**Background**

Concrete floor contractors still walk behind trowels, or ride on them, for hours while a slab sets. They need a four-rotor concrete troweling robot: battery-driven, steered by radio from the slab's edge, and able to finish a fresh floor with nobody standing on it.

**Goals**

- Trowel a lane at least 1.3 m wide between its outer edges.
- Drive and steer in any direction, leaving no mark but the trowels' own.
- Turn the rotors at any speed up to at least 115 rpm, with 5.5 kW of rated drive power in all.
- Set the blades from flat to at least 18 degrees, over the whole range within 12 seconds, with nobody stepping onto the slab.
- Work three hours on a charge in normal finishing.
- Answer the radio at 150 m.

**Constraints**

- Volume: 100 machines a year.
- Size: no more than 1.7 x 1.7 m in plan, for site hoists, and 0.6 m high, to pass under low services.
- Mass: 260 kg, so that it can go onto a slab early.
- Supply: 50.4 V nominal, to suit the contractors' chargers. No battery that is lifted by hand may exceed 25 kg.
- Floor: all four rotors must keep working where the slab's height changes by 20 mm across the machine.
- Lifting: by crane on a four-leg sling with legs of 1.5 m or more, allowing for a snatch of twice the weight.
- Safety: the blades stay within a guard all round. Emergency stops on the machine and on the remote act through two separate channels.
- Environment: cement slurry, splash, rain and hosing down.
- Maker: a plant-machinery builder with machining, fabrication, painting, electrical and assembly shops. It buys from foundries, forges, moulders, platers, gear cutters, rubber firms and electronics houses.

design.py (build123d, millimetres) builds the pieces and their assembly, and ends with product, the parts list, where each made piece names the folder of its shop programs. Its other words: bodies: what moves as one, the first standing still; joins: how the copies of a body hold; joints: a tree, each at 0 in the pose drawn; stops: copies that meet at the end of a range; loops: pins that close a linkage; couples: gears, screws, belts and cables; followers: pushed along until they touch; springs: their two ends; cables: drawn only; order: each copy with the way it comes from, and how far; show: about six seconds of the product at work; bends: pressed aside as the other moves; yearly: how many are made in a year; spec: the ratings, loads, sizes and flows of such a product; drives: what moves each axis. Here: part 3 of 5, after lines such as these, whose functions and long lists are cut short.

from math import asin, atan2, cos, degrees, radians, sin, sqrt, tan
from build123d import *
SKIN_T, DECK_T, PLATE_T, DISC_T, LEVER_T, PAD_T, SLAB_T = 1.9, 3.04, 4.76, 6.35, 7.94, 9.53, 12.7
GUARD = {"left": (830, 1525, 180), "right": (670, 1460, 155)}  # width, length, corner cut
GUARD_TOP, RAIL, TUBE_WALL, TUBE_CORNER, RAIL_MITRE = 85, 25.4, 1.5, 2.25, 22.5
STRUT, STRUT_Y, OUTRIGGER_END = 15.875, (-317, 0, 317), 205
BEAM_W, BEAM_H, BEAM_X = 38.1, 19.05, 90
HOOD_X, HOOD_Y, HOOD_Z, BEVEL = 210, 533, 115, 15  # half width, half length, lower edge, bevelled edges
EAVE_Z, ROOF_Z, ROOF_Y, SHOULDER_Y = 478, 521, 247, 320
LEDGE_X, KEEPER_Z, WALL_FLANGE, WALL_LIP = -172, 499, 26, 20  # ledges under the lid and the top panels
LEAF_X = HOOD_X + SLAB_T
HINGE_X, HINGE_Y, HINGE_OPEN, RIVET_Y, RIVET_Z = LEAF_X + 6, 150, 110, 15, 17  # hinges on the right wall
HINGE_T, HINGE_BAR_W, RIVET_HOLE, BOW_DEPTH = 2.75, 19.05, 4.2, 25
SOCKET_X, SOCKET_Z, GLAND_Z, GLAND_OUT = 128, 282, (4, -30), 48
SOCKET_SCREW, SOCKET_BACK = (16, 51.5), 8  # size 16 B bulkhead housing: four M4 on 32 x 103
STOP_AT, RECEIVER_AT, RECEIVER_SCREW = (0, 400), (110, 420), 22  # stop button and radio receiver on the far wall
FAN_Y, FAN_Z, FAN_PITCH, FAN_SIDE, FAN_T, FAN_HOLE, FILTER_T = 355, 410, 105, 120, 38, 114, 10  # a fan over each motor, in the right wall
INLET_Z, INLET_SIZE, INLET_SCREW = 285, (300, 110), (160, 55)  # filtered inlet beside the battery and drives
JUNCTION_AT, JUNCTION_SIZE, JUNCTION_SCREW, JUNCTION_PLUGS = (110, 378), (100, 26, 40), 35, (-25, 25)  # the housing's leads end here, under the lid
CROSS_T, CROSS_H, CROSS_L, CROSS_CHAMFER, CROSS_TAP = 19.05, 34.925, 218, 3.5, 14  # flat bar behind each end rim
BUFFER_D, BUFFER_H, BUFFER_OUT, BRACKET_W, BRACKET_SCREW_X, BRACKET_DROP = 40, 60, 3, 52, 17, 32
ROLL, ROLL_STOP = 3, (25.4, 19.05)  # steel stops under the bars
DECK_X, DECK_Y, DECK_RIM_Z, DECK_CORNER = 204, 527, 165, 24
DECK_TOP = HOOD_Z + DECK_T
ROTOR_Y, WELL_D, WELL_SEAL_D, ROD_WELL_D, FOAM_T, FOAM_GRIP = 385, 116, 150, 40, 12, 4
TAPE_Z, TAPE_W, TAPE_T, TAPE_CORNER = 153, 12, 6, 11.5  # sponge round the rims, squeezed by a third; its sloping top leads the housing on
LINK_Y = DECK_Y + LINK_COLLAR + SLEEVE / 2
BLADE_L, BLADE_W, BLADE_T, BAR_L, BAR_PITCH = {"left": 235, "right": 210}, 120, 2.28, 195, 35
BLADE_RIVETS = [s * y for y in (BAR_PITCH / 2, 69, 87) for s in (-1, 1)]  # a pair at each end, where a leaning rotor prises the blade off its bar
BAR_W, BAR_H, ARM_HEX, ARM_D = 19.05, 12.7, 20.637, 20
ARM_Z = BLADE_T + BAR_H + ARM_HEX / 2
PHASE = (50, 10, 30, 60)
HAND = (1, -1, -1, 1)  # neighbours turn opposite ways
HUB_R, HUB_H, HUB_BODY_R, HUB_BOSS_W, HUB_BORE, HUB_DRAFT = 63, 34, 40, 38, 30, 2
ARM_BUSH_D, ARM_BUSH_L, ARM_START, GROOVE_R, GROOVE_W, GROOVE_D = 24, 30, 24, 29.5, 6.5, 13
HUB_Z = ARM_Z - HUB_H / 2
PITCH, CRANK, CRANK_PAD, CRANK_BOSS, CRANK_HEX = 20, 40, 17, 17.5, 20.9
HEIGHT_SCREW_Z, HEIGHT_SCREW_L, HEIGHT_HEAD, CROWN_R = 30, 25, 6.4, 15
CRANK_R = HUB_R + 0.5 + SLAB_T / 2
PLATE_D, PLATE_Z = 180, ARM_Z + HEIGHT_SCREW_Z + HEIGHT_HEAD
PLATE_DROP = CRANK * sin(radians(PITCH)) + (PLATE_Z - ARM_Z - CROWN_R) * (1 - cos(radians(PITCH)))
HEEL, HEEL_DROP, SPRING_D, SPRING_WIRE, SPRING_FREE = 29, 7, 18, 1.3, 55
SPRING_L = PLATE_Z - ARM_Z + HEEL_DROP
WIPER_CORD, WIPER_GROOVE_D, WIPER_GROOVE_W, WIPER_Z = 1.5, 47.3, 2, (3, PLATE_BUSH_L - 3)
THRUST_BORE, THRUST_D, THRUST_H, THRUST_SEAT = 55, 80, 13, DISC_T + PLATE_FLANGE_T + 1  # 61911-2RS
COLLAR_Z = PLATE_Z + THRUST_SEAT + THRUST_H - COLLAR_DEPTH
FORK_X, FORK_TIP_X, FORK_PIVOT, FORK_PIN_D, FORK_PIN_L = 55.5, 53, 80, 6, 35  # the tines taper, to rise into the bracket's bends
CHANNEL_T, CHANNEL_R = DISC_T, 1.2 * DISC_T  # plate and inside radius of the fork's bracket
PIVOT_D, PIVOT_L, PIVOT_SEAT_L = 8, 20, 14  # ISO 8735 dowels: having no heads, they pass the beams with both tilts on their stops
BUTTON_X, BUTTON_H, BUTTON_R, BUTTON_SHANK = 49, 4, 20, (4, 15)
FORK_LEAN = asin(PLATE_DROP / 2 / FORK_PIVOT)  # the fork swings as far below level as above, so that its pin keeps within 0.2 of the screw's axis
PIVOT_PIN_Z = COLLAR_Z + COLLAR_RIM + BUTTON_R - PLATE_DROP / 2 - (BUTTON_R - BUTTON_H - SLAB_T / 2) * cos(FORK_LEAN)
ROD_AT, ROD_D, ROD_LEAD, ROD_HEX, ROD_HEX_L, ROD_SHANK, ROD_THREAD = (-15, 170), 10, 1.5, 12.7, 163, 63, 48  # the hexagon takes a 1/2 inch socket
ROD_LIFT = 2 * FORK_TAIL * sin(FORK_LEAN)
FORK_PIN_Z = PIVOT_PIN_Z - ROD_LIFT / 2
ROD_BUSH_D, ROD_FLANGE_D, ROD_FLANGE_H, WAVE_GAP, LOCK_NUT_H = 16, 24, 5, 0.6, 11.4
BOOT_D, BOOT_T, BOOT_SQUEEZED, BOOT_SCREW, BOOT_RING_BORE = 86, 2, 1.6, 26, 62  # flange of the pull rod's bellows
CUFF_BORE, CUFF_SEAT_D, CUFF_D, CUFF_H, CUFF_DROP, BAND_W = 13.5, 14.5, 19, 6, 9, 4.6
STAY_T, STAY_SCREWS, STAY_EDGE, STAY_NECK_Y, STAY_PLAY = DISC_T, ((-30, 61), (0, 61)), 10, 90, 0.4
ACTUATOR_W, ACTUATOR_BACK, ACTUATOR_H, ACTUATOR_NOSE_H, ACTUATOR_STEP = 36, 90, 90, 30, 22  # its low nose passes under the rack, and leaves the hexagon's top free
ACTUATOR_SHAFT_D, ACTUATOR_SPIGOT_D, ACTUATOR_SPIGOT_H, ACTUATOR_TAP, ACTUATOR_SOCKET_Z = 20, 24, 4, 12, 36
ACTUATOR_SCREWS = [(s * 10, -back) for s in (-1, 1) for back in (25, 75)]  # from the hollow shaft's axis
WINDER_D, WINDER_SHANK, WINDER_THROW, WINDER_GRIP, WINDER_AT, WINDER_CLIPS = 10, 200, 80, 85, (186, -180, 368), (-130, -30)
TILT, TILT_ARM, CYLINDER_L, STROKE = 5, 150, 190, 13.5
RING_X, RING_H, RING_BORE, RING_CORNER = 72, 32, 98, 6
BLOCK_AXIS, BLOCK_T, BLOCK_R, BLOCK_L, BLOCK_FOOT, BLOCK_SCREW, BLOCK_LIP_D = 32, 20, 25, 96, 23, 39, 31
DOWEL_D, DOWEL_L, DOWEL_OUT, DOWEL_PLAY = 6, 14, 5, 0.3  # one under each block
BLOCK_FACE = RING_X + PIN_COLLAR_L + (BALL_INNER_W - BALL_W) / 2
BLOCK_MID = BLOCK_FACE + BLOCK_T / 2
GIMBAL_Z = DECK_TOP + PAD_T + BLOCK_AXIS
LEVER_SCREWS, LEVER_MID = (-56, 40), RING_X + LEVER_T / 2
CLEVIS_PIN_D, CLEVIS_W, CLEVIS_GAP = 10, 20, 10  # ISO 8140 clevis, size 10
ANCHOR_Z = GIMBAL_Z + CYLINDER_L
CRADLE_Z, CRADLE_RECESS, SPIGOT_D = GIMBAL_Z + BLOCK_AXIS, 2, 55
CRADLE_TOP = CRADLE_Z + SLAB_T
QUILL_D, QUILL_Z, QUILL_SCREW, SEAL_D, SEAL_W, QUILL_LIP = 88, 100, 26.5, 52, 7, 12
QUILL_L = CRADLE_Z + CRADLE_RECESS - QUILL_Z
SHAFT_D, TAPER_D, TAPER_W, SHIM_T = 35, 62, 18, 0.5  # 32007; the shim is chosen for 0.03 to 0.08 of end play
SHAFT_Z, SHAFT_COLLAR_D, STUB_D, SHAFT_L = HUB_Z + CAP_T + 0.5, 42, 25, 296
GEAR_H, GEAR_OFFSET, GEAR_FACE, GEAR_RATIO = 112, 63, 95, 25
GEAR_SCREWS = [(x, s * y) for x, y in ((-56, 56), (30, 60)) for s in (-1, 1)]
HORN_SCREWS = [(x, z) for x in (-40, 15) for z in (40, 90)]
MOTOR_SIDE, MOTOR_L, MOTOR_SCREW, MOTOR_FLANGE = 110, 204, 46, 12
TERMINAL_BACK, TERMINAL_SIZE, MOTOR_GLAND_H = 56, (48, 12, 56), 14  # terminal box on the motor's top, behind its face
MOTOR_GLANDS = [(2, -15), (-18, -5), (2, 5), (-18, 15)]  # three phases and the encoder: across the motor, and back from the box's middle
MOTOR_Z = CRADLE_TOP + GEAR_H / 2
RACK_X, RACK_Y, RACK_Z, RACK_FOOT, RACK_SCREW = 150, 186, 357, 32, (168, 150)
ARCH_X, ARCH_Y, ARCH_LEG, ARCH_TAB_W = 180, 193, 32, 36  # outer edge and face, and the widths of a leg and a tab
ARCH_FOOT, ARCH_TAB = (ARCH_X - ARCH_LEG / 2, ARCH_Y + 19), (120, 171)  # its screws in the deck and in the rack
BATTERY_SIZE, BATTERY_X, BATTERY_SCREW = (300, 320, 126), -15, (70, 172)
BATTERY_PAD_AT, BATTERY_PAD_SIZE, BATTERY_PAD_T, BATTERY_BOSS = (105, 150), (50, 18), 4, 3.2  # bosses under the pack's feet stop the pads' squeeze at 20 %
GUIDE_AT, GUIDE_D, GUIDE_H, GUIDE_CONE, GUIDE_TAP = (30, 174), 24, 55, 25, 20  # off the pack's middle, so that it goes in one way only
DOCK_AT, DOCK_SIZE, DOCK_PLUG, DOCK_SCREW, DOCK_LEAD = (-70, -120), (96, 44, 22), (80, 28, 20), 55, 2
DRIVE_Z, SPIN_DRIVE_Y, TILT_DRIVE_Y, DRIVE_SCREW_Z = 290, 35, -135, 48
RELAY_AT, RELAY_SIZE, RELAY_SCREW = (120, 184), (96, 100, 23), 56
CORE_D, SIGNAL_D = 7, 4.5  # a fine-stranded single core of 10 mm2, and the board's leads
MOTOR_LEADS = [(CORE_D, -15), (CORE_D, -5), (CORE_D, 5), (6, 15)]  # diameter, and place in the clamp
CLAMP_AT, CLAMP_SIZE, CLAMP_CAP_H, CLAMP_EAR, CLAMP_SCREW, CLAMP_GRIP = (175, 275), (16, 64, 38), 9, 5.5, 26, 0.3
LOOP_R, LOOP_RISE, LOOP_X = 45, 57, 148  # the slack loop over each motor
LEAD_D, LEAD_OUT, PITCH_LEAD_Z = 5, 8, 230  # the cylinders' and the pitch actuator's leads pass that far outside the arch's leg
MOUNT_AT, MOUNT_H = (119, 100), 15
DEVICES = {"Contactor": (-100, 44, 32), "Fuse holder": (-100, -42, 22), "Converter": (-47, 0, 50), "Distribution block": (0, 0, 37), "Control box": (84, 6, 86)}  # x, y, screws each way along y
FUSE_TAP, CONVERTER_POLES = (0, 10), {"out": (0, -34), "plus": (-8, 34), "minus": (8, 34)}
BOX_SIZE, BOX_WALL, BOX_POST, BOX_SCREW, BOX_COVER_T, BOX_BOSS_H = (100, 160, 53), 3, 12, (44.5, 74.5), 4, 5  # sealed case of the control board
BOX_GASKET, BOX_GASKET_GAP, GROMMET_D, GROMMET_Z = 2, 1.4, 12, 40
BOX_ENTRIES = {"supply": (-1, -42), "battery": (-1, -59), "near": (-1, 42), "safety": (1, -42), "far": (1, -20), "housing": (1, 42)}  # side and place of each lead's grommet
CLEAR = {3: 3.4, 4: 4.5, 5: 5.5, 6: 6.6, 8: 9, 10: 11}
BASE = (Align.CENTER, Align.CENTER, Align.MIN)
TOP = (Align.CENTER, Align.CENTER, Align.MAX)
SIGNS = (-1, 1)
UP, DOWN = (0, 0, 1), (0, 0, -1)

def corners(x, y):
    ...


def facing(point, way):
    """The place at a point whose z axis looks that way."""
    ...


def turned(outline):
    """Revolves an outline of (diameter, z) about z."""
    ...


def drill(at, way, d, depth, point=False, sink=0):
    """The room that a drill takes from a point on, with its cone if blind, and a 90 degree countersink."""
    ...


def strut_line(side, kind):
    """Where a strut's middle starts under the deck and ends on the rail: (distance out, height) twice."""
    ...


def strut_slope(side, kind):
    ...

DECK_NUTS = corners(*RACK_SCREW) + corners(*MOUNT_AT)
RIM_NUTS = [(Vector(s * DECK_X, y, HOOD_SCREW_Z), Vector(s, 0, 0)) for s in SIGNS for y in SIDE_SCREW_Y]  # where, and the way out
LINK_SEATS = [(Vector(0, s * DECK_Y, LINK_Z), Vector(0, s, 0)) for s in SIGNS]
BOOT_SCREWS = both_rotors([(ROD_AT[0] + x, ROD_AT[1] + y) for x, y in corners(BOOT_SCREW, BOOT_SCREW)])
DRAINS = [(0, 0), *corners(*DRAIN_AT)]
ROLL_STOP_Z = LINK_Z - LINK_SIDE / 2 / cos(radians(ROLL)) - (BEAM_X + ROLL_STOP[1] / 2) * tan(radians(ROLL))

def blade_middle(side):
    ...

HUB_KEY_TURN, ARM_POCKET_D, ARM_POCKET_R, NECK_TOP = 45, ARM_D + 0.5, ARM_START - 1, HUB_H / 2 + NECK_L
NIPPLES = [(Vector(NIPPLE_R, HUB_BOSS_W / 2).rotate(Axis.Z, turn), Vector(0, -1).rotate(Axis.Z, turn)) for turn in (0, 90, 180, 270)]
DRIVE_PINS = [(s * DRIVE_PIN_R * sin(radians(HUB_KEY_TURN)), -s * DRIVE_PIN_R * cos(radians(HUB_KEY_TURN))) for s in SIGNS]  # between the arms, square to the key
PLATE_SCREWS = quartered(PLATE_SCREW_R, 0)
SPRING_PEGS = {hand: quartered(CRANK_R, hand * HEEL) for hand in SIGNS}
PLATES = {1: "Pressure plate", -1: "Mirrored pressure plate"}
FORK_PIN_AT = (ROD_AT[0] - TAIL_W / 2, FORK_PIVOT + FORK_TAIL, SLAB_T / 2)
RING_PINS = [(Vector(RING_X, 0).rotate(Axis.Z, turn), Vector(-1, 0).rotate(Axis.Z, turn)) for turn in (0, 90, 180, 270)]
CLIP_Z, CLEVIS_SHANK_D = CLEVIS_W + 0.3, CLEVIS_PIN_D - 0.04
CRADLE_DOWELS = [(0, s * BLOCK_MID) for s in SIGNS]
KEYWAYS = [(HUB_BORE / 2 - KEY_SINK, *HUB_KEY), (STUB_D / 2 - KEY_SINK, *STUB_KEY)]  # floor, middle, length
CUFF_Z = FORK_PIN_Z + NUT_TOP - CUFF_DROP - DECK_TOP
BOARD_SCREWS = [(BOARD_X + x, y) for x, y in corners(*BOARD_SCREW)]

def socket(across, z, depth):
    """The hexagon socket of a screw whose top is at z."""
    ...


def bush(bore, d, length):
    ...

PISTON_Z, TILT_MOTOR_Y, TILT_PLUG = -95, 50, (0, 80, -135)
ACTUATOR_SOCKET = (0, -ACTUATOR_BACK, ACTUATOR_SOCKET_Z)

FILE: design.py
def make_pitch_crank():
    """Hand crank with a 1/2 inch socket, kept in clips under each lid: it sets the pitch when the power is off"""
    elbow, knee = (0, 0, WINDER_SHANK), (WINDER_THROW, 0, WINDER_SHANK)
    with BuildPart() as crank:
        with BuildLine():
            FilletPolyline((0, 0, 25), elbow, knee, (WINDER_THROW, 0, WINDER_SHANK + 25), radius=12)
        with BuildSketch(Plane.XY.offset(25)):
            Circle(WINDER_D / 2)
        sweep()
        Cylinder(9.5, 30, align=BASE)
        add(socket(ROD_HEX + 0.2, 18, 18), mode=Mode.SUBTRACT)
        with Locations((WINDER_THROW, 0, WINDER_SHANK + 15)):
            Cylinder(9, WINDER_GRIP, align=BASE)
    return crank.part


def make_crank_clip():
    """The crank's shank lies along y, and snaps in from +z"""
    out = HOOD_X - SKIN_T - WINDER_AT[0]
    with BuildPart() as clip:
        with BuildSketch(Plane.XZ):
            Rectangle(WINDER_D + 3, out + 4, align=(Align.CENTER, Align.MIN))
            with Locations((0, out)):
                Circle(WINDER_D / 2, mode=Mode.SUBTRACT)
                Rectangle(WINDER_D - 1, 26, mode=Mode.SUBTRACT)
        extrude(amount=7, both=True)
        add(drill((0, 0, 0), UP, 4, 8), mode=Mode.SUBTRACT)
    return clip.part


def make_buffer():
    return turned([(0, 0), (BUFFER_D, 0), (BUFFER_D, BUFFER_H), (8, BUFFER_H), (8, BUFFER_H - 10), (0, BUFFER_H - 10)])

def make_link_socket():
    """Bulkhead half of a heavy-duty connector; z looks out of the wall, y up."""
    with BuildPart() as base:
        with BuildSketch():
            RectangleRounded(45, 2 * SOCKET_SCREW[1] + 11, 4)
            with Locations(*corners(*SOCKET_SCREW)):
                Circle(CLEAR[4] / 2, mode=Mode.SUBTRACT)
        extrude(amount=5)
        with BuildSketch(Plane.XY.offset(-SOCKET_BACK)):
            RectangleRounded(35, 83, 3)
        extrude(amount=SOCKET_BACK + 24)
    return base.part


def make_link_plug(inboard):
    """Hood with two side glands toward the other module, and a locking lever."""
    with BuildPart() as plug:
        with BuildSketch(Plane.XY.offset(5)):
            RectangleRounded(44, 90, 5)
        extrude(amount=60)
        fillet(plug.edges().group_by(Axis.Z)[-1], 4)
        with Locations((-inboard * 24, 0, 20)):
            Box(5, 70, 12)
        for z in GLAND_Z:
            add(facing((inboard * 20, z, GLAND_OUT), (inboard, 0, 0)) * turned([(0, 0), (27, 0), (27, 8), (21, 8), (21, 12), (25, 12), (25, 22), (18, 28), (0, 28)]))
        with BuildSketch(Plane.XY.offset(5)):
            RectangleRounded(35, 83, 3)
        extrude(amount=19, mode=Mode.SUBTRACT)
    return plug.part


def hinge_leaf(way):
    """One leaf; the pin is along y at the origin."""
    back = LEAF_X - HINGE_X
    with BuildPart() as leaf:
        with Locations((back + HINGE_T / 2, 0, way * 15.5)):
            Box(HINGE_T, 50, 21)
        with Locations(*[(0, y, 0) for y in ((0,) if way > 0 else (-18.75, 18.75))]):
            width = 24.6 if way > 0 else 12.5
            Cylinder(5, width, rotation=(90, 0, 0))
            with Locations((back + 2.5, 0, way * 4)):
                Box(5, width, 8)
        add([drill((back, s * RIVET_Y, way * RIVET_Z), (1, 0, 0), RIVET_HOLE, 4) for s in SIGNS], mode=Mode.SUBTRACT)
    return leaf.part


def make_hinge_base():
    """Friction hinge with a stop"""
    with BuildPart() as leaf:
        add(hinge_leaf(-1))
        Cylinder(2.5, 50, rotation=(90, 0, 0))
        with Locations(Rot(0, HINGE_OPEN, 0)), Locations(*[(LEAF_X - HINGE_X + HINGE_T + 3, s * 18.75, 5) for s in SIGNS]):
            Box(6, 12.5, 10)
    return leaf.part


def make_hinge_leaf():
    with BuildPart() as leaf:
        add(hinge_leaf(1))
        Cylinder(2.52, 50, rotation=(90, 0, 0), mode=Mode.SUBTRACT)
    return leaf.part


CAM_DROP = ROOF_Z - KEEPER_Z


def make_latch_body():
    return turned([(12.05, 0.2 - CAM_DROP), (16, 0.2 - CAM_DROP), (16, 0), (26, 0), (26, 2), (12.05, 2)])


def make_latch_knob():
    with BuildPart() as knob:
        add(turned([(0, -CAM_DROP), (12, -CAM_DROP), (12, 2.1), (36, 2.1), (36, 9.5), (33, 11), (0, 11)]))
        with PolarLocations(20, 10):
            Cylinder(3, 12, align=BASE, mode=Mode.SUBTRACT)
        with Locations((0, 0, -CAM_DROP)):
            Box(8, 8, PLATE_T - 0.1, align=TOP)
        add(drill((0, 0, -CAM_DROP - PLATE_T), UP, 5, 12), mode=Mode.SUBTRACT)
    return knob.part


def make_antenna():
    with BuildPart() as dome:
        add(turned([(0, 0), (48, 0), (46, 14), (0, 14)]))
        fillet(dome.edges().group_by(Axis.Z)[-1], 10)
    return dome.part


def make_antenna_base():
    return turned([(0, -14), (16, -14), (16, 0), (50, 0), (50, 3), (0, 3)])


def make_stop_button():
    """Mushroom button for a 22 hole"""
    return turned([(0, -45), (20, -45), (20, -14), (22, -14), (22, 0), (30, 0), (30, 8), (20, 8), (20, 16), (40, 16), (40, 22), (30, 27), (0, 28)])


def louvred(w, h, window, screws, hole):
    """A frame on the wall's outside; its louvres snap off for a change of the mat behind them."""
    with BuildPart() as frame:
        with BuildSketch():
            RectangleRounded(w, h, 6)
            with Locations(*corners(*screws)):
                Circle(hole / 2, mode=Mode.SUBTRACT)
        extrude(amount=FILTER_T)
        with Locations((0, 0, FILTER_T)), GridLocations(0, 12, 1, window[1] // 12):
            Box(window[0], 9, 4, align=TOP, mode=Mode.SUBTRACT)
    return frame.part


def make_air_filter():
    """The inlet"""
    return louvred(2 * INLET_SCREW[0] + 16, INLET_SIZE[1] + 20, INLET_SIZE, INLET_SCREW, 4)


def make_fan_grille():
    """An outlet"""
    return louvred(FAN_SIDE + 4, FAN_SIDE + 4, (94, FAN_HOLE), (FAN_PITCH / 2, FAN_PITCH / 2), CLEAR[4])


def make_fan():
    """It blows outward"""
    with BuildPart() as fan:
        with BuildSketch():
            RectangleRounded(FAN_SIDE, FAN_SIDE, 6)
            with GridLocations(FAN_PITCH, FAN_PITCH, 2, 2):
                Circle(2, mode=Mode.SUBTRACT)
            Circle(FAN_HOLE / 2, mode=Mode.SUBTRACT)
            Circle(22)
            for turn in (0, 60, 120):
                Rectangle(FAN_HOLE + 2, 7, rotation=turn)
        extrude(amount=-FAN_T)
    return fan.part


JUNCTION_SOCKETS = [(y, JUNCTION_SIZE[1] / 2, 12 - JUNCTION_SIZE[2]) for y in JUNCTION_PLUGS]


def make_junction_box():
    """Two keyed M12 sockets look up; z looks at the wall"""
    with BuildPart() as box:
        Box(*JUNCTION_SIZE, align=TOP)
        add([drill((s * JUNCTION_SCREW, 0, 0), DOWN, 4, 8) for s in SIGNS] + [drill(at, (0, -1, 0), 12, 10) for at in JUNCTION_SOCKETS], mode=Mode.SUBTRACT)
    return box.part


PLUG_OUTLET = (20, 24)


def make_harness_plug():
    """Angled M12 plug; its lead leaves along x"""
    with BuildPart() as plug:
        add(turned([(0, -9), (12, -9), (12, 0), (15, 0), (15, PLUG_OUTLET[1] + 8), (0, PLUG_OUTLET[1] + 8)]))
        add(drill((0, 0, PLUG_OUTLET[1]), (1, 0, 0), 11, PLUG_OUTLET[0]))
    return plug.part


def make_battery():
    """Steel-cased pack with two notched feet; grips, isolator and charging socket are sunk in its top, and its power socket in its underside"""
    w, length, h = BATTERY_SIZE
    with BuildPart() as pack:
        Box(w, length, h, align=BASE)
        fillet(pack.edges().filter_by(Axis.Z), 10)
        with BuildSketch():
            RectangleRounded(2 * BATTERY_SCREW[0] + 24, 2 * BATTERY_SCREW[1] + 18, 4)
            with Locations(*[(GUIDE_AT[0], s * (GUIDE_AT[1] + 10)) for s in SIGNS]):
                SlotCenterToCenter(20, GUIDE_D + 0.6, rotation=90, mode=Mode.SUBTRACT)
        extrude(amount=4)
        with Locations(*corners(*BATTERY_SCREW)):
            Cylinder(7, BATTERY_BOSS, align=TOP)
            Hole(3.5)
        with Locations((0, 0, h)):
            with GridLocations(0, 220, 1, 2):
                Box(130, 50, 30, align=TOP, mode=Mode.SUBTRACT)
                Box(130, 16, 10, align=TOP)
            Box(170, 80, 20, align=TOP, mode=Mode.SUBTRACT)
        with Locations((0, 0, h - 20)):
            with GridLocations(90, 0, 2, 1):
                Cylinder(22, 8, align=BASE)
            with Locations((-45, 0, 8)):
                Box(44, 10, 12, align=BASE)
        with Locations((DOCK_AT[0] - BATTERY_X, DOCK_AT[1], 0)):
            Box(DOCK_PLUG[0] + 2, DOCK_PLUG[1] + 2, DOCK_PLUG[2] - DECK_T - BATTERY_BOSS, align=BASE, mode=Mode.SUBTRACT)
    return pack.part


def make_battery_dock():
    """Its chamfered nose, with floating contacts, stands through the rack and enters the pack as it is set down"""
    with BuildPart() as dock:
        Box(*DOCK_PLUG, align=BASE)
        chamfer(dock.edges().group_by(Axis.Z)[-1], DOCK_LEAD)
        Box(*DOCK_SIZE, align=TOP)
        Box(2 * DOCK_SCREW + 14, DOCK_SIZE[1], 6, align=TOP)
        with GridLocations(2 * DOCK_SCREW, 0, 2, 1):
            Hole(2)
    return dock.part


def device(w, length, h, reach, studs=()):
    """A case on a foot with a screw at each end of y, and its terminals (x, y, diameter) on top."""
    with BuildPart() as case:
        with BuildSketch():
            RectangleRounded(w, 2 * reach + 10, 3)
            with GridLocations(0, 2 * reach, 1, 2):
                Circle(CLEAR[4] / 2, mode=Mode.SUBTRACT)
        extrude(amount=4)
        with BuildSketch():
            RectangleRounded(w, length, 4)
        extrude(amount=h)
        for x, y, d in studs:
            with Locations((x, y, h)):
                Cylinder(d / 2, 6, align=BASE)
    return case.part


def servo_drive(w):
    """A finned drive with a socket block at each end."""
    with BuildPart() as drive:
        add(device(w - 12, 82, 36, DRIVE_SCREW_Z))
        with Locations((0, 0, 20)):
            Box(w, 76, 18)
        with Locations((0, 0, 36)), GridLocations(10, 0, w // 10 - 3, 1):
            Box(5, 82, 5, align=TOP, mode=Mode.SUBTRACT)
    return drive.part


SPIN_DRIVE_W, TILT_DRIVE_W = 170, 100


def make_spin_drive():
    return servo_drive(SPIN_DRIVE_W)


def make_tilt_drive():
    return servo_drive(TILT_DRIVE_W)


def make_receiver():
    return device(60, 32, 28, RECEIVER_SCREW)


def make_safety_relay():
    return device(*RELAY_SIZE, RELAY_SCREW)


def make_contactor():
    return device(54, 52, 52, DEVICES["Contactor"][2], [(-14, 0, 12), (14, 0, 12), (0, 18, 8)])


def make_fuse_holder():
    """The small terminal is the 5 A tap."""
    return device(66, 32, 24, DEVICES["Fuse holder"][2], [(-22, 0, 12), (22, 0, 12), (*FUSE_TAP, 6)])


def make_converter():
    """The 24 V socket at one end, plus and minus of the input at the other."""
    return device(30, 88, 26, DEVICES["Converter"][2], [(*p, 9) for p in CONVERTER_POLES.values()])


def make_distribution_block():
    """Plus on the outer rows, minus on the middle one."""
    return device(52, 62, 24, DEVICES["Distribution block"][2], [(x, y, 11) for x in (-17, 0, 17) for y in (-22, -7, 7, 22)])


def box_room(grow=0):
    """The inside of the control box, between its corner posts."""
    w, length, _ = BOX_SIZE
    with BuildSketch() as room:
        Rectangle(w - 2 * (BOX_WALL - grow), length - 2 * (BOX_WALL - grow))
        with Locations(*corners(w / 2, length / 2)):
            RectangleRounded(2 * (BOX_POST - grow), 2 * (BOX_POST - grow), 6 - grow, mode=Mode.SUBTRACT)
    return room.sketch


GROMMETS = [((s * BOX_SIZE[0] / 2, y, GROMMET_Z), Vector(s, 0, 0)) for s, y in BOX_ENTRIES.values()]  # where, and the way out


def make_control_box():
    """Flanged case with bosses for the board, drilled to order; all its screws lie outside the gasket"""
    w, length, h = BOX_SIZE
    with BuildPart() as case:
        with BuildSketch():
            RectangleRounded(30, 2 * DEVICES["Control box"][2] + 10, 3)
            with GridLocations(0, 2 * DEVICES["Control box"][2], 1, 2):
                Circle(CLEAR[4] / 2, mode=Mode.SUBTRACT)
        extrude(amount=4)
        with BuildSketch():
            RectangleRounded(w, length, 4)
        extrude(amount=h)
        for grow, z in ((0, BOX_WALL), (BOX_GASKET, h - BOX_GASKET_GAP)):
            extrude(Pos(0, 0, z) * box_room(grow), amount=h, mode=Mode.SUBTRACT)
        add([Pos(*p, BOX_WALL) * bush(3, 7, BOX_BOSS_H) for p in BOARD_SCREWS])
        add([drill((*p, h), DOWN, 4, 10) for p in corners(*BOX_SCREW)] + [drill(at, -out, GROMMET_D, BOX_WALL) for at, out in GROMMETS], mode=Mode.SUBTRACT)
    return case.part


def make_box_gasket():
    """Drawn unsqueezed"""
    with BuildPart() as gasket:
        extrude(box_room(BOX_GASKET) - box_room(), amount=BOX_GASKET)
    return gasket.part


def make_box_cover():
    with BuildPart() as cover:
        with BuildSketch():
            RectangleRounded(*BOX_SIZE[:2], 4)
            with Locations(*corners(*BOX_SCREW)):
                Circle(CLEAR[4] / 2, mode=Mode.SUBTRACT)
        extrude(amount=BOX_COVER_T)
    return cover.part


def make_grommet():
    d, lip = GROMMET_D, -BOX_WALL - 1
    return turned([(SIGNAL_D, 3), (d, 3), (d + 3, 1.5), (d + 3, 0), (d, 0), (d, -BOX_WALL), (d + 1.4, -BOX_WALL), (d - 1, lip), (SIGNAL_D, lip)])


def make_boot_band():
    """Ear clamp: it is slipped over the cuff, and pinched once the pull rod is in"""
    with BuildPart() as band:
        add(bush(CUFF_D, CUFF_D + 0.6, BAND_W))
        with Locations((0, CUFF_D / 2 + 1.6, 0)):
            Box(7, 3, BAND_W, align=BASE)
    return band.part


def make_rubber_mount():
    return turned([(0, -10), (6, -10), (6, 0), (20, 0), (20, MOUNT_H), (6, MOUNT_H), (6, MOUNT_H - 8), (0, MOUNT_H - 8)])


# ================================================================ Layout: where each copy sits, what it moves with, and how it goes in

PLACES, BODIES = {}, {"left module": []}
JOINS, JOINTS, LOOPS, COUPLES, FOLLOWERS, STOPS, BENDS, SPRINGS, DRIVES, CABLES = ([] for _ in range(10))


def put(name, body, *places):
    """Sets copies of a piece on a body, and gives their names."""
    spots = PLACES.setdefault(name, [])
    names = [f"{name}-{len(spots) + k + 1}" for k in range(len(places))]
    spots += places
    BODIES.setdefault(body, []).extend(names)
    return names


def point(frame, p=(0, 0, 0)):
    return [round(v, 3) for v in (frame * Pos(p)).position]


def heading(frame, way):
    return [round(v, 6) for v in (frame * Pos(way)).position - frame.position]


def frame_at(origin, x, z):
    return Plane(origin, x_dir=x, z_dir=z).location


def step(names, frame=Location(), way=UP, travel=60):
    return {"put": list(names), "from": heading(frame, way), "travel": travel}


def route(names, frame, *moves):
    """A step with several straight moves, given from the place outward."""
    return {"put": list(names), "path": [heading(frame, move) for move in moves]}


def each(names, way=UP, travel=60):
    """Steps for copies that come along an axis of their own, those of one direction together."""
    lots = {}
    for name in names:
        kind, _, number = name.rpartition("-")
        lots.setdefault(tuple(heading(PLACES[kind][int(number) - 1], way)), []).append(name)
    return [{"put": lot, "from": list(direction), "travel": travel} for direction, lot in lots.items()]


def group(name, steps, frame=Location(), way=UP, travel=400):
    return [{"group": name, "steps": steps}, step(["@" + name], frame, way, travel)]


def join(kind, these, those):
    """Joins copies in pairs, or all of these to one."""
    JOINS.extend([a, b, kind] for a, b in zip(these, those * len(these) if len(those) == 1 else those))


def joint(name, kind, on, moves, frame, axis, span=None, **more):
    JOINTS.append({"name": name, "type": kind, "on": on, "moves": moves, "at": point(frame), "axis": heading(frame, axis), **({"range": span} if span else {}), **more})


def cable(d, frame, line, first, last=None, finish="black rubber", loop=False):
    """A cable along a line of corners, each rounded to 3.4 diameters or to the radius that follows it; its far end may ride on another body, with a free loop before it."""
    radii, line = [p[3] if len(p) > 3 else 3.4 * d for p in line], [Vector(*p[:3]) for p in line]
    ways = [(b - a).normalized() for a, b in zip(line, line[1:])]
    marks = [(line[0], ways[0])]
    for corner, radius, before, after in zip(line[1:], radii[1:], ways, ways[1:]):
        reach = radius * tan(radians(before.get_angle(after) / 2))
        marks += [(corner - before * reach, before), (corner + after * reach, after)]
    marks.append((line[-1], ways[-1]))
    if loop:
        del marks[-5:-3]
    moving = len(marks) - 3 * bool(last)
    CABLES.append({"d": d, "finish": finish, "through": [[first if k < moving else last, point(frame, p), heading(frame, w)] for k, (p, w) in enumerate(marks)]})


def rise(start, z):
    return [start, (*start[:2], z)]


def arch(a, b, z, *turns):
    """A line up from one terminal, across at height z by way of these turns, and on to the other."""
    return [*rise(a, z), *[(*p, z) for p in turns], *rise(b, z)[::-1]]


def rotor_frames(module):
    """Near and far rotor: y looks toward the module's middle."""
    return [module * Rot(0, 0, turn) * Pos(0, -ROTOR_Y, 0) for turn in (0, 180)]


def chassis(side, module, body):
    """Deck, beams, struts and guard, MIG welded in a jig; link pins, rivet nuts, boots and foam seals follow after coating."""
    width, length, cut = GUARD[side]
    deck = put("Deck", body, module)
    beams = put("Beam", body, *[module * frame_at((s * BEAM_X, 0, HOOD_Z - BEAM_H / 2), UP, (0, 1, 0)) for s in SIGNS])
    middle = (BEAM_X + BEAM_W / 2 + OUTRIGGER_END) / 2
    outriggers = put("Outrigger", body, *[module * frame_at((s * middle, y, HOOD_Z - STRUT / 2), UP, (1, 0, 0)) for s in SIGNS for y in STRUT_Y])

    def rail(kind, x, y, out):
        out = Vector(out).normalized()
        return put(f"{side.title()} {kind} rail", body, module * frame_at(Vector(x, y, GUARD_TOP - RAIL / 2) - out * RAIL / 2, out, Vector(UP).cross(out)))

    def strut(kind, out, shift):
        (a, za), (b, zb) = strut_line(side, kind)
        slope, out = radians(strut_slope(side, kind)), Vector(out)
        place = frame_at(out * (a + b) / 2 + Vector(*shift, (za + zb) / 2), out * sin(slope) + Vector(UP) * cos(slope), out * cos(slope) - Vector(UP) * sin(slope))
        return put(f"{side.title()} {kind} strut", body, module * place)

    sides = [rail("side", s * width / 2, 0, (s, 0))[0] for s in SIGNS]
    ends = [rail("end", 0, s * length / 2, (0, s))[0] for s in SIGNS]
    bevels = [rail("corner", i * (width - cut) / 2, j * (length - cut) / 2, (i, j))[0] for i, j in corners(1, 1)]
    thin = [strut("side", (s, 0), (0, y))[0] for s in SIGNS for y in STRUT_Y]
    flat = [strut("end", (0, j), (i * BEAM_X, 0))[0] for i, j in corners(1, 1)]
    pads = put("Block pad", body, *[unit * Pos(s * BLOCK_MID, 0, DECK_TOP) for unit in rotor_frames(module) for s in SIGNS])
    posts = put("Cylinder post", body, *[unit * frame_at((-RING_X - LEVER_T, TILT_ARM, ANCHOR_Z), (0, 1, 0), (1, 0, 0)) for unit in rotor_frames(module)])
    members = put("Cross member", body, *[module * Rot(0, 0, turn) * Pos(0, DECK_T - DECK_Y, DECK_TOP) for turn in (0, 180)])
    baffles = put("Drain baffle", body, *[module * Pos(*p, HOOD_Z) * Rot(0, 0, 90) for p in DRAINS])
    pins = put("Link pin", body, *[module * facing(*seat) for seat in LINK_SEATS])
    behind = [module * facing(at - out * (DECK_T + CROSS_T), -out) for at, out in LINK_SEATS]
    washers, pin_nuts = put("Link washer", body, *behind), put("Link nut", body, *[spot * Pos(0, 0, 2.5) for spot in behind])
    nuts = put("Clinch nut M6", body, *[module * facing((*p, HOOD_Z), DOWN) for p in DECK_NUTS])
    rim_nuts = put("Rivet nut", body, *[module * facing(*seat) for seat in RIM_NUTS])
    nuts += put("Clinch nut M8", body, *[module * facing((*p, HOOD_Z), DOWN) for p in corners(*ARCH_FOOT)])
    nuts += put("Clinch nut M4", body, *[module * facing((*p, HOOD_Z), DOWN) for p in BOOT_SCREWS])
    dowels = put("Block dowel", body, *[unit * Pos(s * BLOCK_MID, 0, DECK_TOP + PAD_T + DOWEL_OUT - DOWEL_L) for unit in rotor_frames(module) for s in SIGNS])
    inboard = 1 if side == "left" else -1
    under_bars = [(inboard, -1), (inboard, 1), (-inboard, 1)]
    stops = put(f"{side.title()} roll stop", body, *[module * frame_at((i * BEAM_X, j * LINK_Y, ROLL_STOP_Z), (0, j, 0), UP) for i, j in under_bars])
    STOPS.extend({"joint": "near link" if side == "left" else "roll", "at": end, "between": [stop, f"{bar} link bar-1"]} for end, stop, bar in ((ROLL, stops[0], "Near"), (-ROLL, stops[2], "Far")))
    tape = put("Rim seal", body, module * Pos(0, 0, TAPE_Z))
    seals = put("Well seal", body, *[unit * Pos(0, 0, DECK_TOP) for unit in rotor_frames(module)])
    wells = [unit * Pos(*ROD_AT, DECK_TOP) for unit in rotor_frames(module)]
    boots, rings = put("Rod seal", body, *wells), put("Boot ring", body, *[well * Pos(0, 0, BOOT_SQUEEZED) for well in wells])
    ring_screws = put("Device screw", body, *[module * Pos(*p, DECK_TOP + BOOT_SQUEEZED + DECK_T) for p in BOOT_SCREWS])
    bands = put("Boot band", body, *[well * Pos(0, 0, CUFF_Z + CUFF_H - BAND_W) for well in wells])
    seals += put("Corner block", body, *[module * Pos(i * DECK_X, j * DECK_Y, DECK_TOP) * Rot(0, 0, degrees(atan2(j, i)) - 45) for i, j in corners(1, 1)])
    join("glue", seals + tape, deck)
    join("clamp", bands, boots)
    join("press", nuts, deck)
    join("press", dowels, pads)
    join("crimp", rim_nuts, deck)
    join("weld", stops, [flat[corners(1, 1).index(corner)] for corner in under_bars])
    join("weld", beams + outriggers + pads + posts + members + baffles, deck)
    join("weld", posts, pads[::2])
    join("weld", thin, outriggers)
    join("weld", thin, [name for name in sides for _ in STRUT_Y])
    join("weld", flat, [name for name in beams for _ in SIGNS])
    join("weld", flat, ends * 2)
    join("weld", bevels, ends * 2)
    join("weld", bevels, [name for name in sides for _ in SIGNS])
    return [{"put": deck}, step(nuts, way=DOWN, travel=10), step(beams, way=DOWN), step(outriggers + baffles, way=DOWN), step(thin + flat, way=DOWN), step(sides + ends, way=DOWN), step(bevels, way=DOWN),
            step(pads + members + stops), step(posts), step(dowels), *each(pins), *each(washers, travel=20), *each(pin_nuts, travel=20), *each(rim_nuts, travel=20),
            step(seals + boots), step(rings + bands), step(ring_screws), {"put": tape, "in_place": "wound"}]


def tilt_cylinder(name, place, base, ring, tilt):
    """A cylinder between its anchor and the ring's lever, with two clipped pins."""
    barrel, rod = put("Cylinder body", f"{name} cylinder", place), put("Cylinder rod", f"{name} rod", place)
    seats = [(f"{name} cylinder", 0), (f"{name} rod", -CYLINDER_L)]
    seats = [(body, place * frame_at((0, CLEVIS_W / 2, z), (1, 0, 0), (0, -1, 0))) for body, z in seats]
    pins = [put("Clevis pin", body, at)[0] for body, at in seats]
    clips = [put("E-clip", body, at * Pos(0, 0, CLIP_Z + 0.05))[0] for body, at in seats]
    joint(f"{name} swing", "hinge", base, f"{name} cylinder", place, (0, 1, 0))
    joint(f"{name} stroke", "slide", f"{name} cylinder", f"{name} rod", place, DOWN)
    LOOPS.append({"between": [f"{name} rod", ring], "at": point(place, (0, 0, -CYLINDER_L)), "axis": heading(place, (0, 1, 0))})
    DRIVES.append({"joint": tilt, "by": barrel + rod, "rated": 300, "peak": 500, "speed": 15, "brake": True})  # 0.318 N m x 6 x 0.85 on a lead of 5: 2 kN on the 150 lever
    return [route(barrel + rod, place, (-40, 0, 0), (0, 0, 300)), route(pins, place, (0, 28, 0), (-40, 0, 0), (0, 0, 300)), route(clips, place, (-32, 0, 0), (0, 0, 300))]


def rotor(k, side, spin):
    """Spider, arms, pitch levers and blades."""
    n, hand, body = k + 1, HAND[k], f"rotor {k + 1}"
    hub = put("Hub", body, spin * Pos(0, 0, ARM_Z))
    size, steps, screws_on_plate = {"left": "Long", "right": "Short"}[side], [{"put": hub}], []
    for a in range(4):
        out, arm_body = spin * Rot(0, 0, 90 * a), f"arm {n}.{a + 1}"
        along = out * Pos(0, 0, ARM_Z) * Rot(0, 90, 0)
        sleeve = put("Arm bush", body, along * Pos(0, 0, HUB_R - ARM_BUSH_L))
        keeper = put("Retaining screw", body, out * Pos(GROOVE_R, 0, ARM_Z + HUB_H / 2))
        arm = put(f"{size} arm", arm_body, along * Pos(0, 0, ARM_START) * Rot(0, 0, 90))
        crank = out * frame_at((CRANK_R, 0, ARM_Z), (0, -hand, 0), (-hand, 0, 0))
        lever = put("Pitch lever", arm_body, crank)
        grub = put("Lever set screw", arm_body, out * Pos(CRANK_R, 0, ARM_Z + ARM_HEX / 2 + 6))
        jam = put("Height nut", arm_body, out * Pos(CRANK_R, -hand * CRANK, ARM_Z + CRANK_PAD))
        height = put("Height screw", arm_body, out * Pos(CRANK_R, -hand * CRANK, ARM_Z + HEIGHT_SCREW_Z))
        heel = out * Pos(CRANK_R, hand * HEEL, ARM_Z - HEEL_DROP)
        spring = put("Return spring", arm_body, heel)
        SPRINGS.append({"copy": spring[0], "from": [arm_body, point(heel)], "to": [f"plate {n}", point(heel, (0, 0, SPRING_L))]})
        flat = out * Pos(blade_middle(side), 0, 0) * Rot(0, 0, 90 * hand)
        blade, bar = put(f"{size} blade", arm_body, flat), put("Blade bar", arm_body, flat * Pos(0, 0, BLADE_T))
        rivets = put("Blade rivet", arm_body, *[flat * Pos(0, y, 0) for y in BLADE_RIVETS])
        nipple = put("Grease nipple", body, spin * Pos(0, 0, ARM_Z) * facing(NIPPLES[a][0], -NIPPLES[a][1]))
        bolts = put("Blade screw", arm_body, *[flat * Pos(0, j * BAR_PITCH, ARM_Z + ARM_HEX / 2) for j in (-1, 0, 1)])
        join("press", sleeve, hub)
        join("stake", rivets, bar)
        join("glue", jam + lever, height)  # medium threadlocker, which still lets a spanner set the height
        joint(f"pitch {n}.{a + 1}", "hinge", body, arm_body, along, (0, 0, hand), [0, PITCH + 0.2])
        screws_on_plate.append((f"pitch {n}.{a + 1}", height[0]))
        arm_steps = [{"put": arm}, step(lever, along, DOWN, 70), step(grub), step(jam), step(height)]
        steps += [step(sleeve, along), *group(arm_body, arm_steps, along, travel=70), step(keeper, travel=70), *each(nipple, travel=12),
                  *group(f"blade {n}.{a + 1}", [{"put": blade}, step(bar), step(rivets, way=DOWN, travel=20)], way=DOWN, travel=40), step(bolts), step(spring)]
    return steps, screws_on_plate

def rotor_unit(k, side, unit, frame):
    """Gimbal, spindle, drive, pitch gear and rotor at one well of the deck."""
    n = k + 1
    ring, cradle, spinning, motor, rod, pull, fork, plate, collar = (f"{name} {n}" for name in ("ring", "cradle", "rotor", "motor", "pitch screw", "pitch nut", "fork", "plate", "collar"))
    pivot, spin, at = unit * Pos(0, 0, GIMBAL_Z), unit * Rot(0, 0, PHASE[k]), lambda z, xy=(0, 0): unit * Pos(*xy, z)
    joint(f"main tilt {n}", "hinge", frame, ring, pivot, (1, 0, 0), [-TILT, TILT])
    joint(f"side tilt {n}", "hinge", ring, cradle, pivot, (0, 1, 0), [-TILT, TILT])
    joint(f"spin {n}", "hinge", cradle, spinning, pivot, UP)

    # Spindle
    keyed = spin * Rot(0, 0, HUB_KEY_TURN)
    housing, seal = put("Bearing housing", cradle, at(QUILL_Z)), put("Shaft seal", cradle, at(QUILL_Z + 2))
    seats = [at(QUILL_Z + QUILL_LIP), at(QUILL_Z + QUILL_L - SHIM_T) * Rot(180, 0, 0)]
    cups, cones = put("Taper cup", cradle, *seats), put("Taper cone", spinning, *seats)
    shim = put("Bearing shim", cradle, at(QUILL_Z + QUILL_L - SHIM_T))
    shaft = put("Rotor shaft", spinning, keyed * Pos(0, 0, SHAFT_Z))
    hub_key, stub_key = (put(name, spinning, keyed * Pos(floor, 0, SHAFT_Z + middle)) for name, (floor, middle, _) in zip(("Hub key", "Gearbox key"), KEYWAYS))
    base = put("Cradle plate", cradle, at(CRADLE_Z))
    base_screws = put("Cradle screw", cradle, *[at(CRADLE_TOP, p) for p in corners(QUILL_SCREW, QUILL_SCREW)])
    seat = put("Pitch bush", cradle, at(CRADLE_Z, ROD_AT))
    dowels = put("Block dowel", cradle, *[at(CRADLE_Z - DOWEL_OUT, p) for p in CRADLE_DOWELS])
    join("press", seal + cups[:1] + cones + seat + dowels, housing * 2 + shaft * 2 + base * 3)
    coned = [{"put": shaft}, step(cones[:1], way=DOWN, travel=120), step(cones[1:], travel=150)]
    spindle = [{"put": housing}, step(cups[:1], travel=100), *group(f"shaft {n}", coned, travel=200), step(cups[1:], travel=150), step(shim, travel=140),
               *group(cradle, [{"put": base}, step(seat), step(dowels, way=DOWN)], travel=140), step(base_screws), step(seal, way=DOWN, travel=100), step(stub_key, keyed, (1, 0, 0), 20)]

    # Gimbal ring
    hoop = put("Gimbal ring", ring, pivot)
    pins = put("Gimbal pin", ring, *[pivot * facing(p, -way) for p, way in RING_PINS])
    back = frame_at((0, -RING_X, 0), (1, 0, 0), (0, -1, 0))
    faces = [pivot * Rot(0, 0, turn) * back for turn in (0, -90)]
    levers = put("Tilt lever", ring, *faces)
    lever_screws = put("Lever screw", ring, *[face * Pos(x, 0, LEVER_T) for face in faces for x in LEVER_SCREWS])
    join("press", pins, hoop)
    gimbal, block_screws = [{"put": hoop}, *each(pins), *each(levers), *each(lever_screws)], []
    for (p, way), pin in zip(RING_PINS, pins):
        on_deck = abs(way.X) > 0.5
        body = frame if on_deck else cradle
        place = pivot * frame_at(-way * BLOCK_FACE, Vector(UP if on_deck else DOWN).cross(-way), -way)
        block, outer, inner = put("Bearing block", body, place), put("Gimbal bearing outer", body, place), put("Gimbal bearing inner", ring, place)
        block_screws.append(put("Block screw", body, *[place * facing((s * BLOCK_SCREW, BLOCK_FOOT - BLOCK_AXIS, BLOCK_T / 2), (0, 1, 0)) for s in SIGNS]))
        join("press", outer + inner, block + [pin])
        gimbal += group(block[0], [{"put": block}, step(outer + inner, place, DOWN)], place, travel=60)
    spindle += [*group(ring, gimbal, way=DOWN, travel=200), step(block_screws[1] + block_screws[3], way=DOWN)]

    # Gearmotor
    face = unit * frame_at((GEAR_OFFSET, GEAR_FACE, MOTOR_Z), (1, 0, 0), (0, -1, 0))
    case, wheel, pinion = put("Gearbox case", cradle, at(CRADLE_TOP)), put("Gearbox output", spinning, keyed * Pos(0, 0, CRADLE_TOP)), put("Gearbox input", motor, face)
    stator, armature = put("Motor case", cradle, face), put("Motor rotor", motor, face)
    motor_screws = put("Motor screw", cradle, *[face * facing((*p, -MOTOR_FLANGE), DOWN) for p in corners(MOTOR_SCREW, MOTOR_SCREW)])
    horn = put("Cylinder horn", cradle, at(CRADLE_TOP) * back)
    horn_screws = put("Horn screw", cradle, *[at(CRADLE_TOP) * back * Pos(*p, LEVER_T) for p in HORN_SCREWS])
    case_screws = put("Gearbox screw", cradle, *[at(CRADLE_TOP + GEAR_H - 3, p) for p in GEAR_SCREWS])
    joint(motor, "hinge", cradle, motor, face, UP)
    COUPLES.append({"follows": motor, "drive": f"spin {n}", "ratio": GEAR_RATIO, "between": pinion + wheel, "unit": True})
    DRIVES.append({"joint": f"spin {n}", "by": stator + armature, "rated": 103, "peak": 180, "speed": 720})  # 4.46 N m x 25 x 0.92 at 120 rpm; the drive keeps the peak to the gearbox's rating
    gearmotor = [{"put": case + wheel + pinion}, step(stator + armature, face, DOWN), *each(motor_screws), *each(horn), *each(horn_screws)]

    # Tilt cylinders
    anchor = Pos(-TILT_ARM, -LEVER_MID, ANCHOR_Z)
    cylinders = tilt_cylinder(f"main {n}", unit * Rot(0, 0, -90) * anchor * Rot(0, 0, 180), frame, ring, f"main tilt {n}")
    cylinders += tilt_cylinder(f"side {n}", unit * anchor, cradle, ring, f"side tilt {n}")

    # Pitch gear: the actuator turns the greased screw from the remote while the rotor runs; the thread locks itself
    shoulder, shelf = CRADLE_TOP + ROD_FLANGE_H, CRADLE_TOP + GEAR_H
    screw, nut = put("Pitch screw", rod, at(shoulder, ROD_AT)), put("Pitch nut", pull, at(FORK_PIN_Z, ROD_AT))
    BENDS.append([f"Rod seal-{n}", *nut])
    wave = put("Wave washer", cradle, at(CRADLE_Z - 0.5, ROD_AT))
    lock = put("Lock nut M10", rod, at(CRADLE_Z - WAVE_GAP, ROD_AT) * Rot(180, 0, 0))
    stay, stay_screws = put("Pitch stay", cradle, at(shelf)), put("Stay screw", cradle, *[at(shelf + STAY_T, p) for p in STAY_SCREWS])
    on_stay = at(shelf + STAY_T, ROD_AT)
    actuator = put("Pitch actuator case", cradle, on_stay) + put("Pitch actuator shaft", rod, on_stay)
    actuator_screws = put("Stay screw", cradle, *[on_stay * facing((*p, -STAY_T), DOWN) for p in ACTUATOR_SCREWS])
    plug = put("Pitch plug", cradle, on_stay * frame_at(ACTUATOR_SOCKET, (-1, 0, 0), (0, -1, 0)))
    bracket = put("Fork bracket", cradle, at(QUILL_Z))
    bracket_screws = put("Bracket screw", cradle, *[at(QUILL_Z - CHANNEL_T, p) * Rot(180, 0, 0) for p in corners(QUILL_SCREW, QUILL_SCREW)])
    leaning = at(PIVOT_PIN_Z, (0, FORK_PIVOT)) * Rot(-degrees(FORK_LEAN), 0, 0) * Pos(0, -FORK_PIVOT, -SLAB_T / 2)
    yoke, tail_pin = put("Pitch fork", fork, leaning), put("Fork pin", fork, leaning * facing(FORK_PIN_AT, (1, 0, 0)) * Pos(0, 0, 1))
    buttons = put("Fork button", fork, *[leaning * facing((s * BUTTON_X, 0, 0), DOWN) for s in SIGNS])
    pivots = put("Fork pivot", fork, *[unit * facing((s * (FORK_X - PIVOT_SEAT_L), FORK_PIVOT, PIVOT_PIN_Z), (s, 0, 0)) for s in SIGNS])
    on_plate = lambda p, z, way: spin * facing((*p, PLATE_Z + z), way)
    disc, guide = put(PLATES[HAND[k]], plate, spin * Pos(0, 0, PLATE_Z)), put("Plate bush", plate, spin * Pos(0, 0, PLATE_Z))
    disc_screws = put("Pad screw", plate, *[on_plate(p, 0, DOWN) for p in PLATE_SCREWS])
    pegs = put("Spring peg", plate, *[on_plate(p, 0, DOWN) for p in SPRING_PEGS[HAND[k]]])
    peg_screws = put("Pad screw", plate, *[on_plate(p, DISC_T, UP) for p in SPRING_PEGS[HAND[k]]])
    drivers = put("Drive pin", plate, *[on_plate(p, DISC_T, DOWN) for p in DRIVE_PINS])
    join("press", drivers, disc)
    wipers = put("Wiper", plate, *[at(PLATE_Z + z) for z in WIPER_Z])
    inner, outer = put("Pitch bearing inner", plate, at(PLATE_Z + THRUST_SEAT)), put("Pitch bearing outer", collar, at(PLATE_Z + THRUST_SEAT))
    hat = put("Thrust collar", collar, at(COLLAR_Z))
    join("press", inner + outer + buttons + tail_pin + pivots, guide + hat + yoke * 5)
    lift = round(ROD_LIFT, 1)
    joint(rod, "hinge", cradle, rod, at(shoulder, ROD_AT), DOWN, [0, round(lift / ROD_LEAD * 360)], holds_by=wave + lock)
    joint(pull, "slide", cradle, pull, at(FORK_PIN_Z, ROD_AT), UP, [0, lift])
    joint(fork, "hinge", cradle, fork, at(PIVOT_PIN_Z, (0, FORK_PIVOT)), (1, 0, 0))
    joint(plate, "slide", spinning, plate, at(PLATE_Z), DOWN, [0, round(PLATE_DROP + 0.1, 1)])
    joint(collar, "hinge", plate, collar, at(COLLAR_Z), UP)
    DRIVES.append({"joint": rod, "by": actuator, "rated": 5, "peak": 6, "speed": 420})
    COUPLES.append({"follows": pull, "drive": rod, "ratio": ROD_LEAD / 360, "between": nut + screw})
    LOOPS.append({"between": [pull, fork], "type": "slot", "at": point(leaning, (ROD_AT[0], *FORK_PIN_AT[1:])), "axis": heading(unit, (1, 0, 0)), "along": heading(unit, (0, 1, 0))})
    STOPS.extend({"joint": pull, "at": end, "between": pair} for end, pair in ((0, buttons[:1] + bracket), (lift, nut + lock)))
    rotor_steps, heights = rotor(k, side, spin)
    FOLLOWERS.extend({"joint": name, "between": pair, "toward": -1} for name, pair in [(plate, hat + buttons[:1]), *[(name, [copy] + disc) for name, copy in heights]])
    pegged = group(f"disc {n}", [{"put": disc}, step(drivers + pegs, way=DOWN), step(peg_screws)], way=DOWN, travel=60)
    rotor_steps += group(plate, [{"put": guide}, step(wipers), *pegged, step(disc_screws, way=DOWN), *group(collar, [{"put": hat}, step(inner + outer, way=DOWN)], travel=40)], travel=60)
    cap = put("Hub cap", spinning, spin * Pos(0, 0, HUB_Z))
    cap_screw = put("Hub screw", spinning, spin * Pos(0, 0, HUB_Z) * Rot(180, 0, 0))

    # Three phases and the encoder's lead run from the spin drive beside the motor through their clamp, and on in a free loop to the motor's glands.
    # Steering moves the glands 30 at most. Each loop stays 75 longer than the straight way, bends to four diameters at the tightest, and lies outside the rack, clear of the battery's leads.
    drive_end, lane, mouth = ROTOR_Y - SPIN_DRIVE_Y - SPIN_DRIVE_W / 2, RACK_X + CLAMP_SIZE[2], ROTOR_Y - CLAMP_AT[0] - CLAMP_SIZE[0] / 2
    gland_z = MOTOR_Z + MOTOR_SIDE / 2 + TERMINAL_SIZE[1] + MOTOR_GLAND_H
    for (d, dz), (dx, dy) in zip(MOTOR_LEADS, MOTOR_GLANDS):
        x, y, z, top = GEAR_OFFSET + dx, GEAR_FACE + TERMINAL_BACK + dy, CLAMP_AT[1] + dz, gland_z + LOOP_RISE
        fixed = [(RACK_X + 22, drive_end, z), (RACK_X + 22, drive_end - 13, z), (lane, drive_end - 37, z)]
        cable(d, unit, [*fixed, (lane, y, z, mouth - y), (LOOP_X, y, top, LOOP_R), (x, y, top, LOOP_R), (x, y, gland_z)], frame, cradle, "orange rubber" if d == CORE_D else "green rubber", loop=True)

    # Leads from the rack's other leg: the two cylinders, and CAN from drive to drive
    x, plug_z = -RACK_X - 20, ANCHOR_Z + TILT_PLUG[2]
    spin_end, tilt_y, foot = ROTOR_Y + SPIN_DRIVE_Y - SPIN_DRIVE_W / 2, ROTOR_Y + TILT_DRIVE_Y, DRIVE_Z - 41
    out = -ARCH_X - LEAD_OUT
    cable(LEAD_D, unit, [(x, tilt_y - 5, foot), (x, tilt_y - 5, plug_z), (out, tilt_y - 35, plug_z), (out, TILT_ARM, plug_z), (-LEVER_MID - TILT_PLUG[1], TILT_ARM, plug_z)], frame, f"main {n} cylinder")
    cable(LEAD_D, unit, [(x, tilt_y + 8, foot), (x, tilt_y + 8, 195), (out, tilt_y - 30, 195), (out, 110, 195), (-TILT_ARM, 50, plug_z), (-TILT_ARM, TILT_PLUG[1] - LEVER_MID, plug_z)], frame, f"side {n} cylinder")
    cable(5, unit, [(x, spin_end, 315), (x, tilt_y + TILT_DRIVE_W / 2, 315)], frame, finish="violet rubber")

    # The pitch actuator's lead runs from the tilt drive through a clip on the arch's leg, and on in a free loop between the two cylinders.
    y, z = ROD_AT[1] - ACTUATOR_BACK - PLUG_OUTLET[1], shelf + STAY_T + ACTUATOR_SOCKET_Z
    fixed = [(x, tilt_y - 18, foot), (x, tilt_y - 18, PITCH_LEAD_Z), (out, tilt_y - 42, PITCH_LEAD_Z)]
    cable(LEAD_D, unit, [*fixed, (out, y, PITCH_LEAD_Z, LOOP_R), (-LOOP_X, y, z, LOOP_R), (ROD_AT[0] - PLUG_OUTLET[0], y, z)], frame, cradle)

    return [
        {"group": f"spindle {n}", "steps": [*spindle, step(screw, travel=130), step(wave, way=DOWN, travel=90), step(lock, way=DOWN, travel=90)]},
        route([f"@spindle {n}"], unit, (0, 0, 122), (30, 0, 0), (0, 0, 300)), step(block_screws[0] + block_screws[2]),
        *group(f"gearmotor {n}", gearmotor, travel=200), step(case_screws, travel=130), *cylinders,
        *group(f"pitch actuator {n}", [{"put": stay}, step(actuator), step(actuator_screws, way=DOWN)], travel=70), step(stay_screws), *each(plug, travel=20),
        *group(fork, [{"put": yoke}, *each(buttons, travel=30), step(nut), step(tail_pin, unit, (-1, 0, 0)), step(bracket), *each(pivots, travel=25)], way=DOWN, travel=110),
        step(bracket_screws, way=DOWN),
        step(hub_key, keyed, (1, 0, 0), 12), *group(spinning, rotor_steps, way=DOWN, travel=90), step(cap, way=DOWN), step(cap_screw, way=DOWN),
    ]
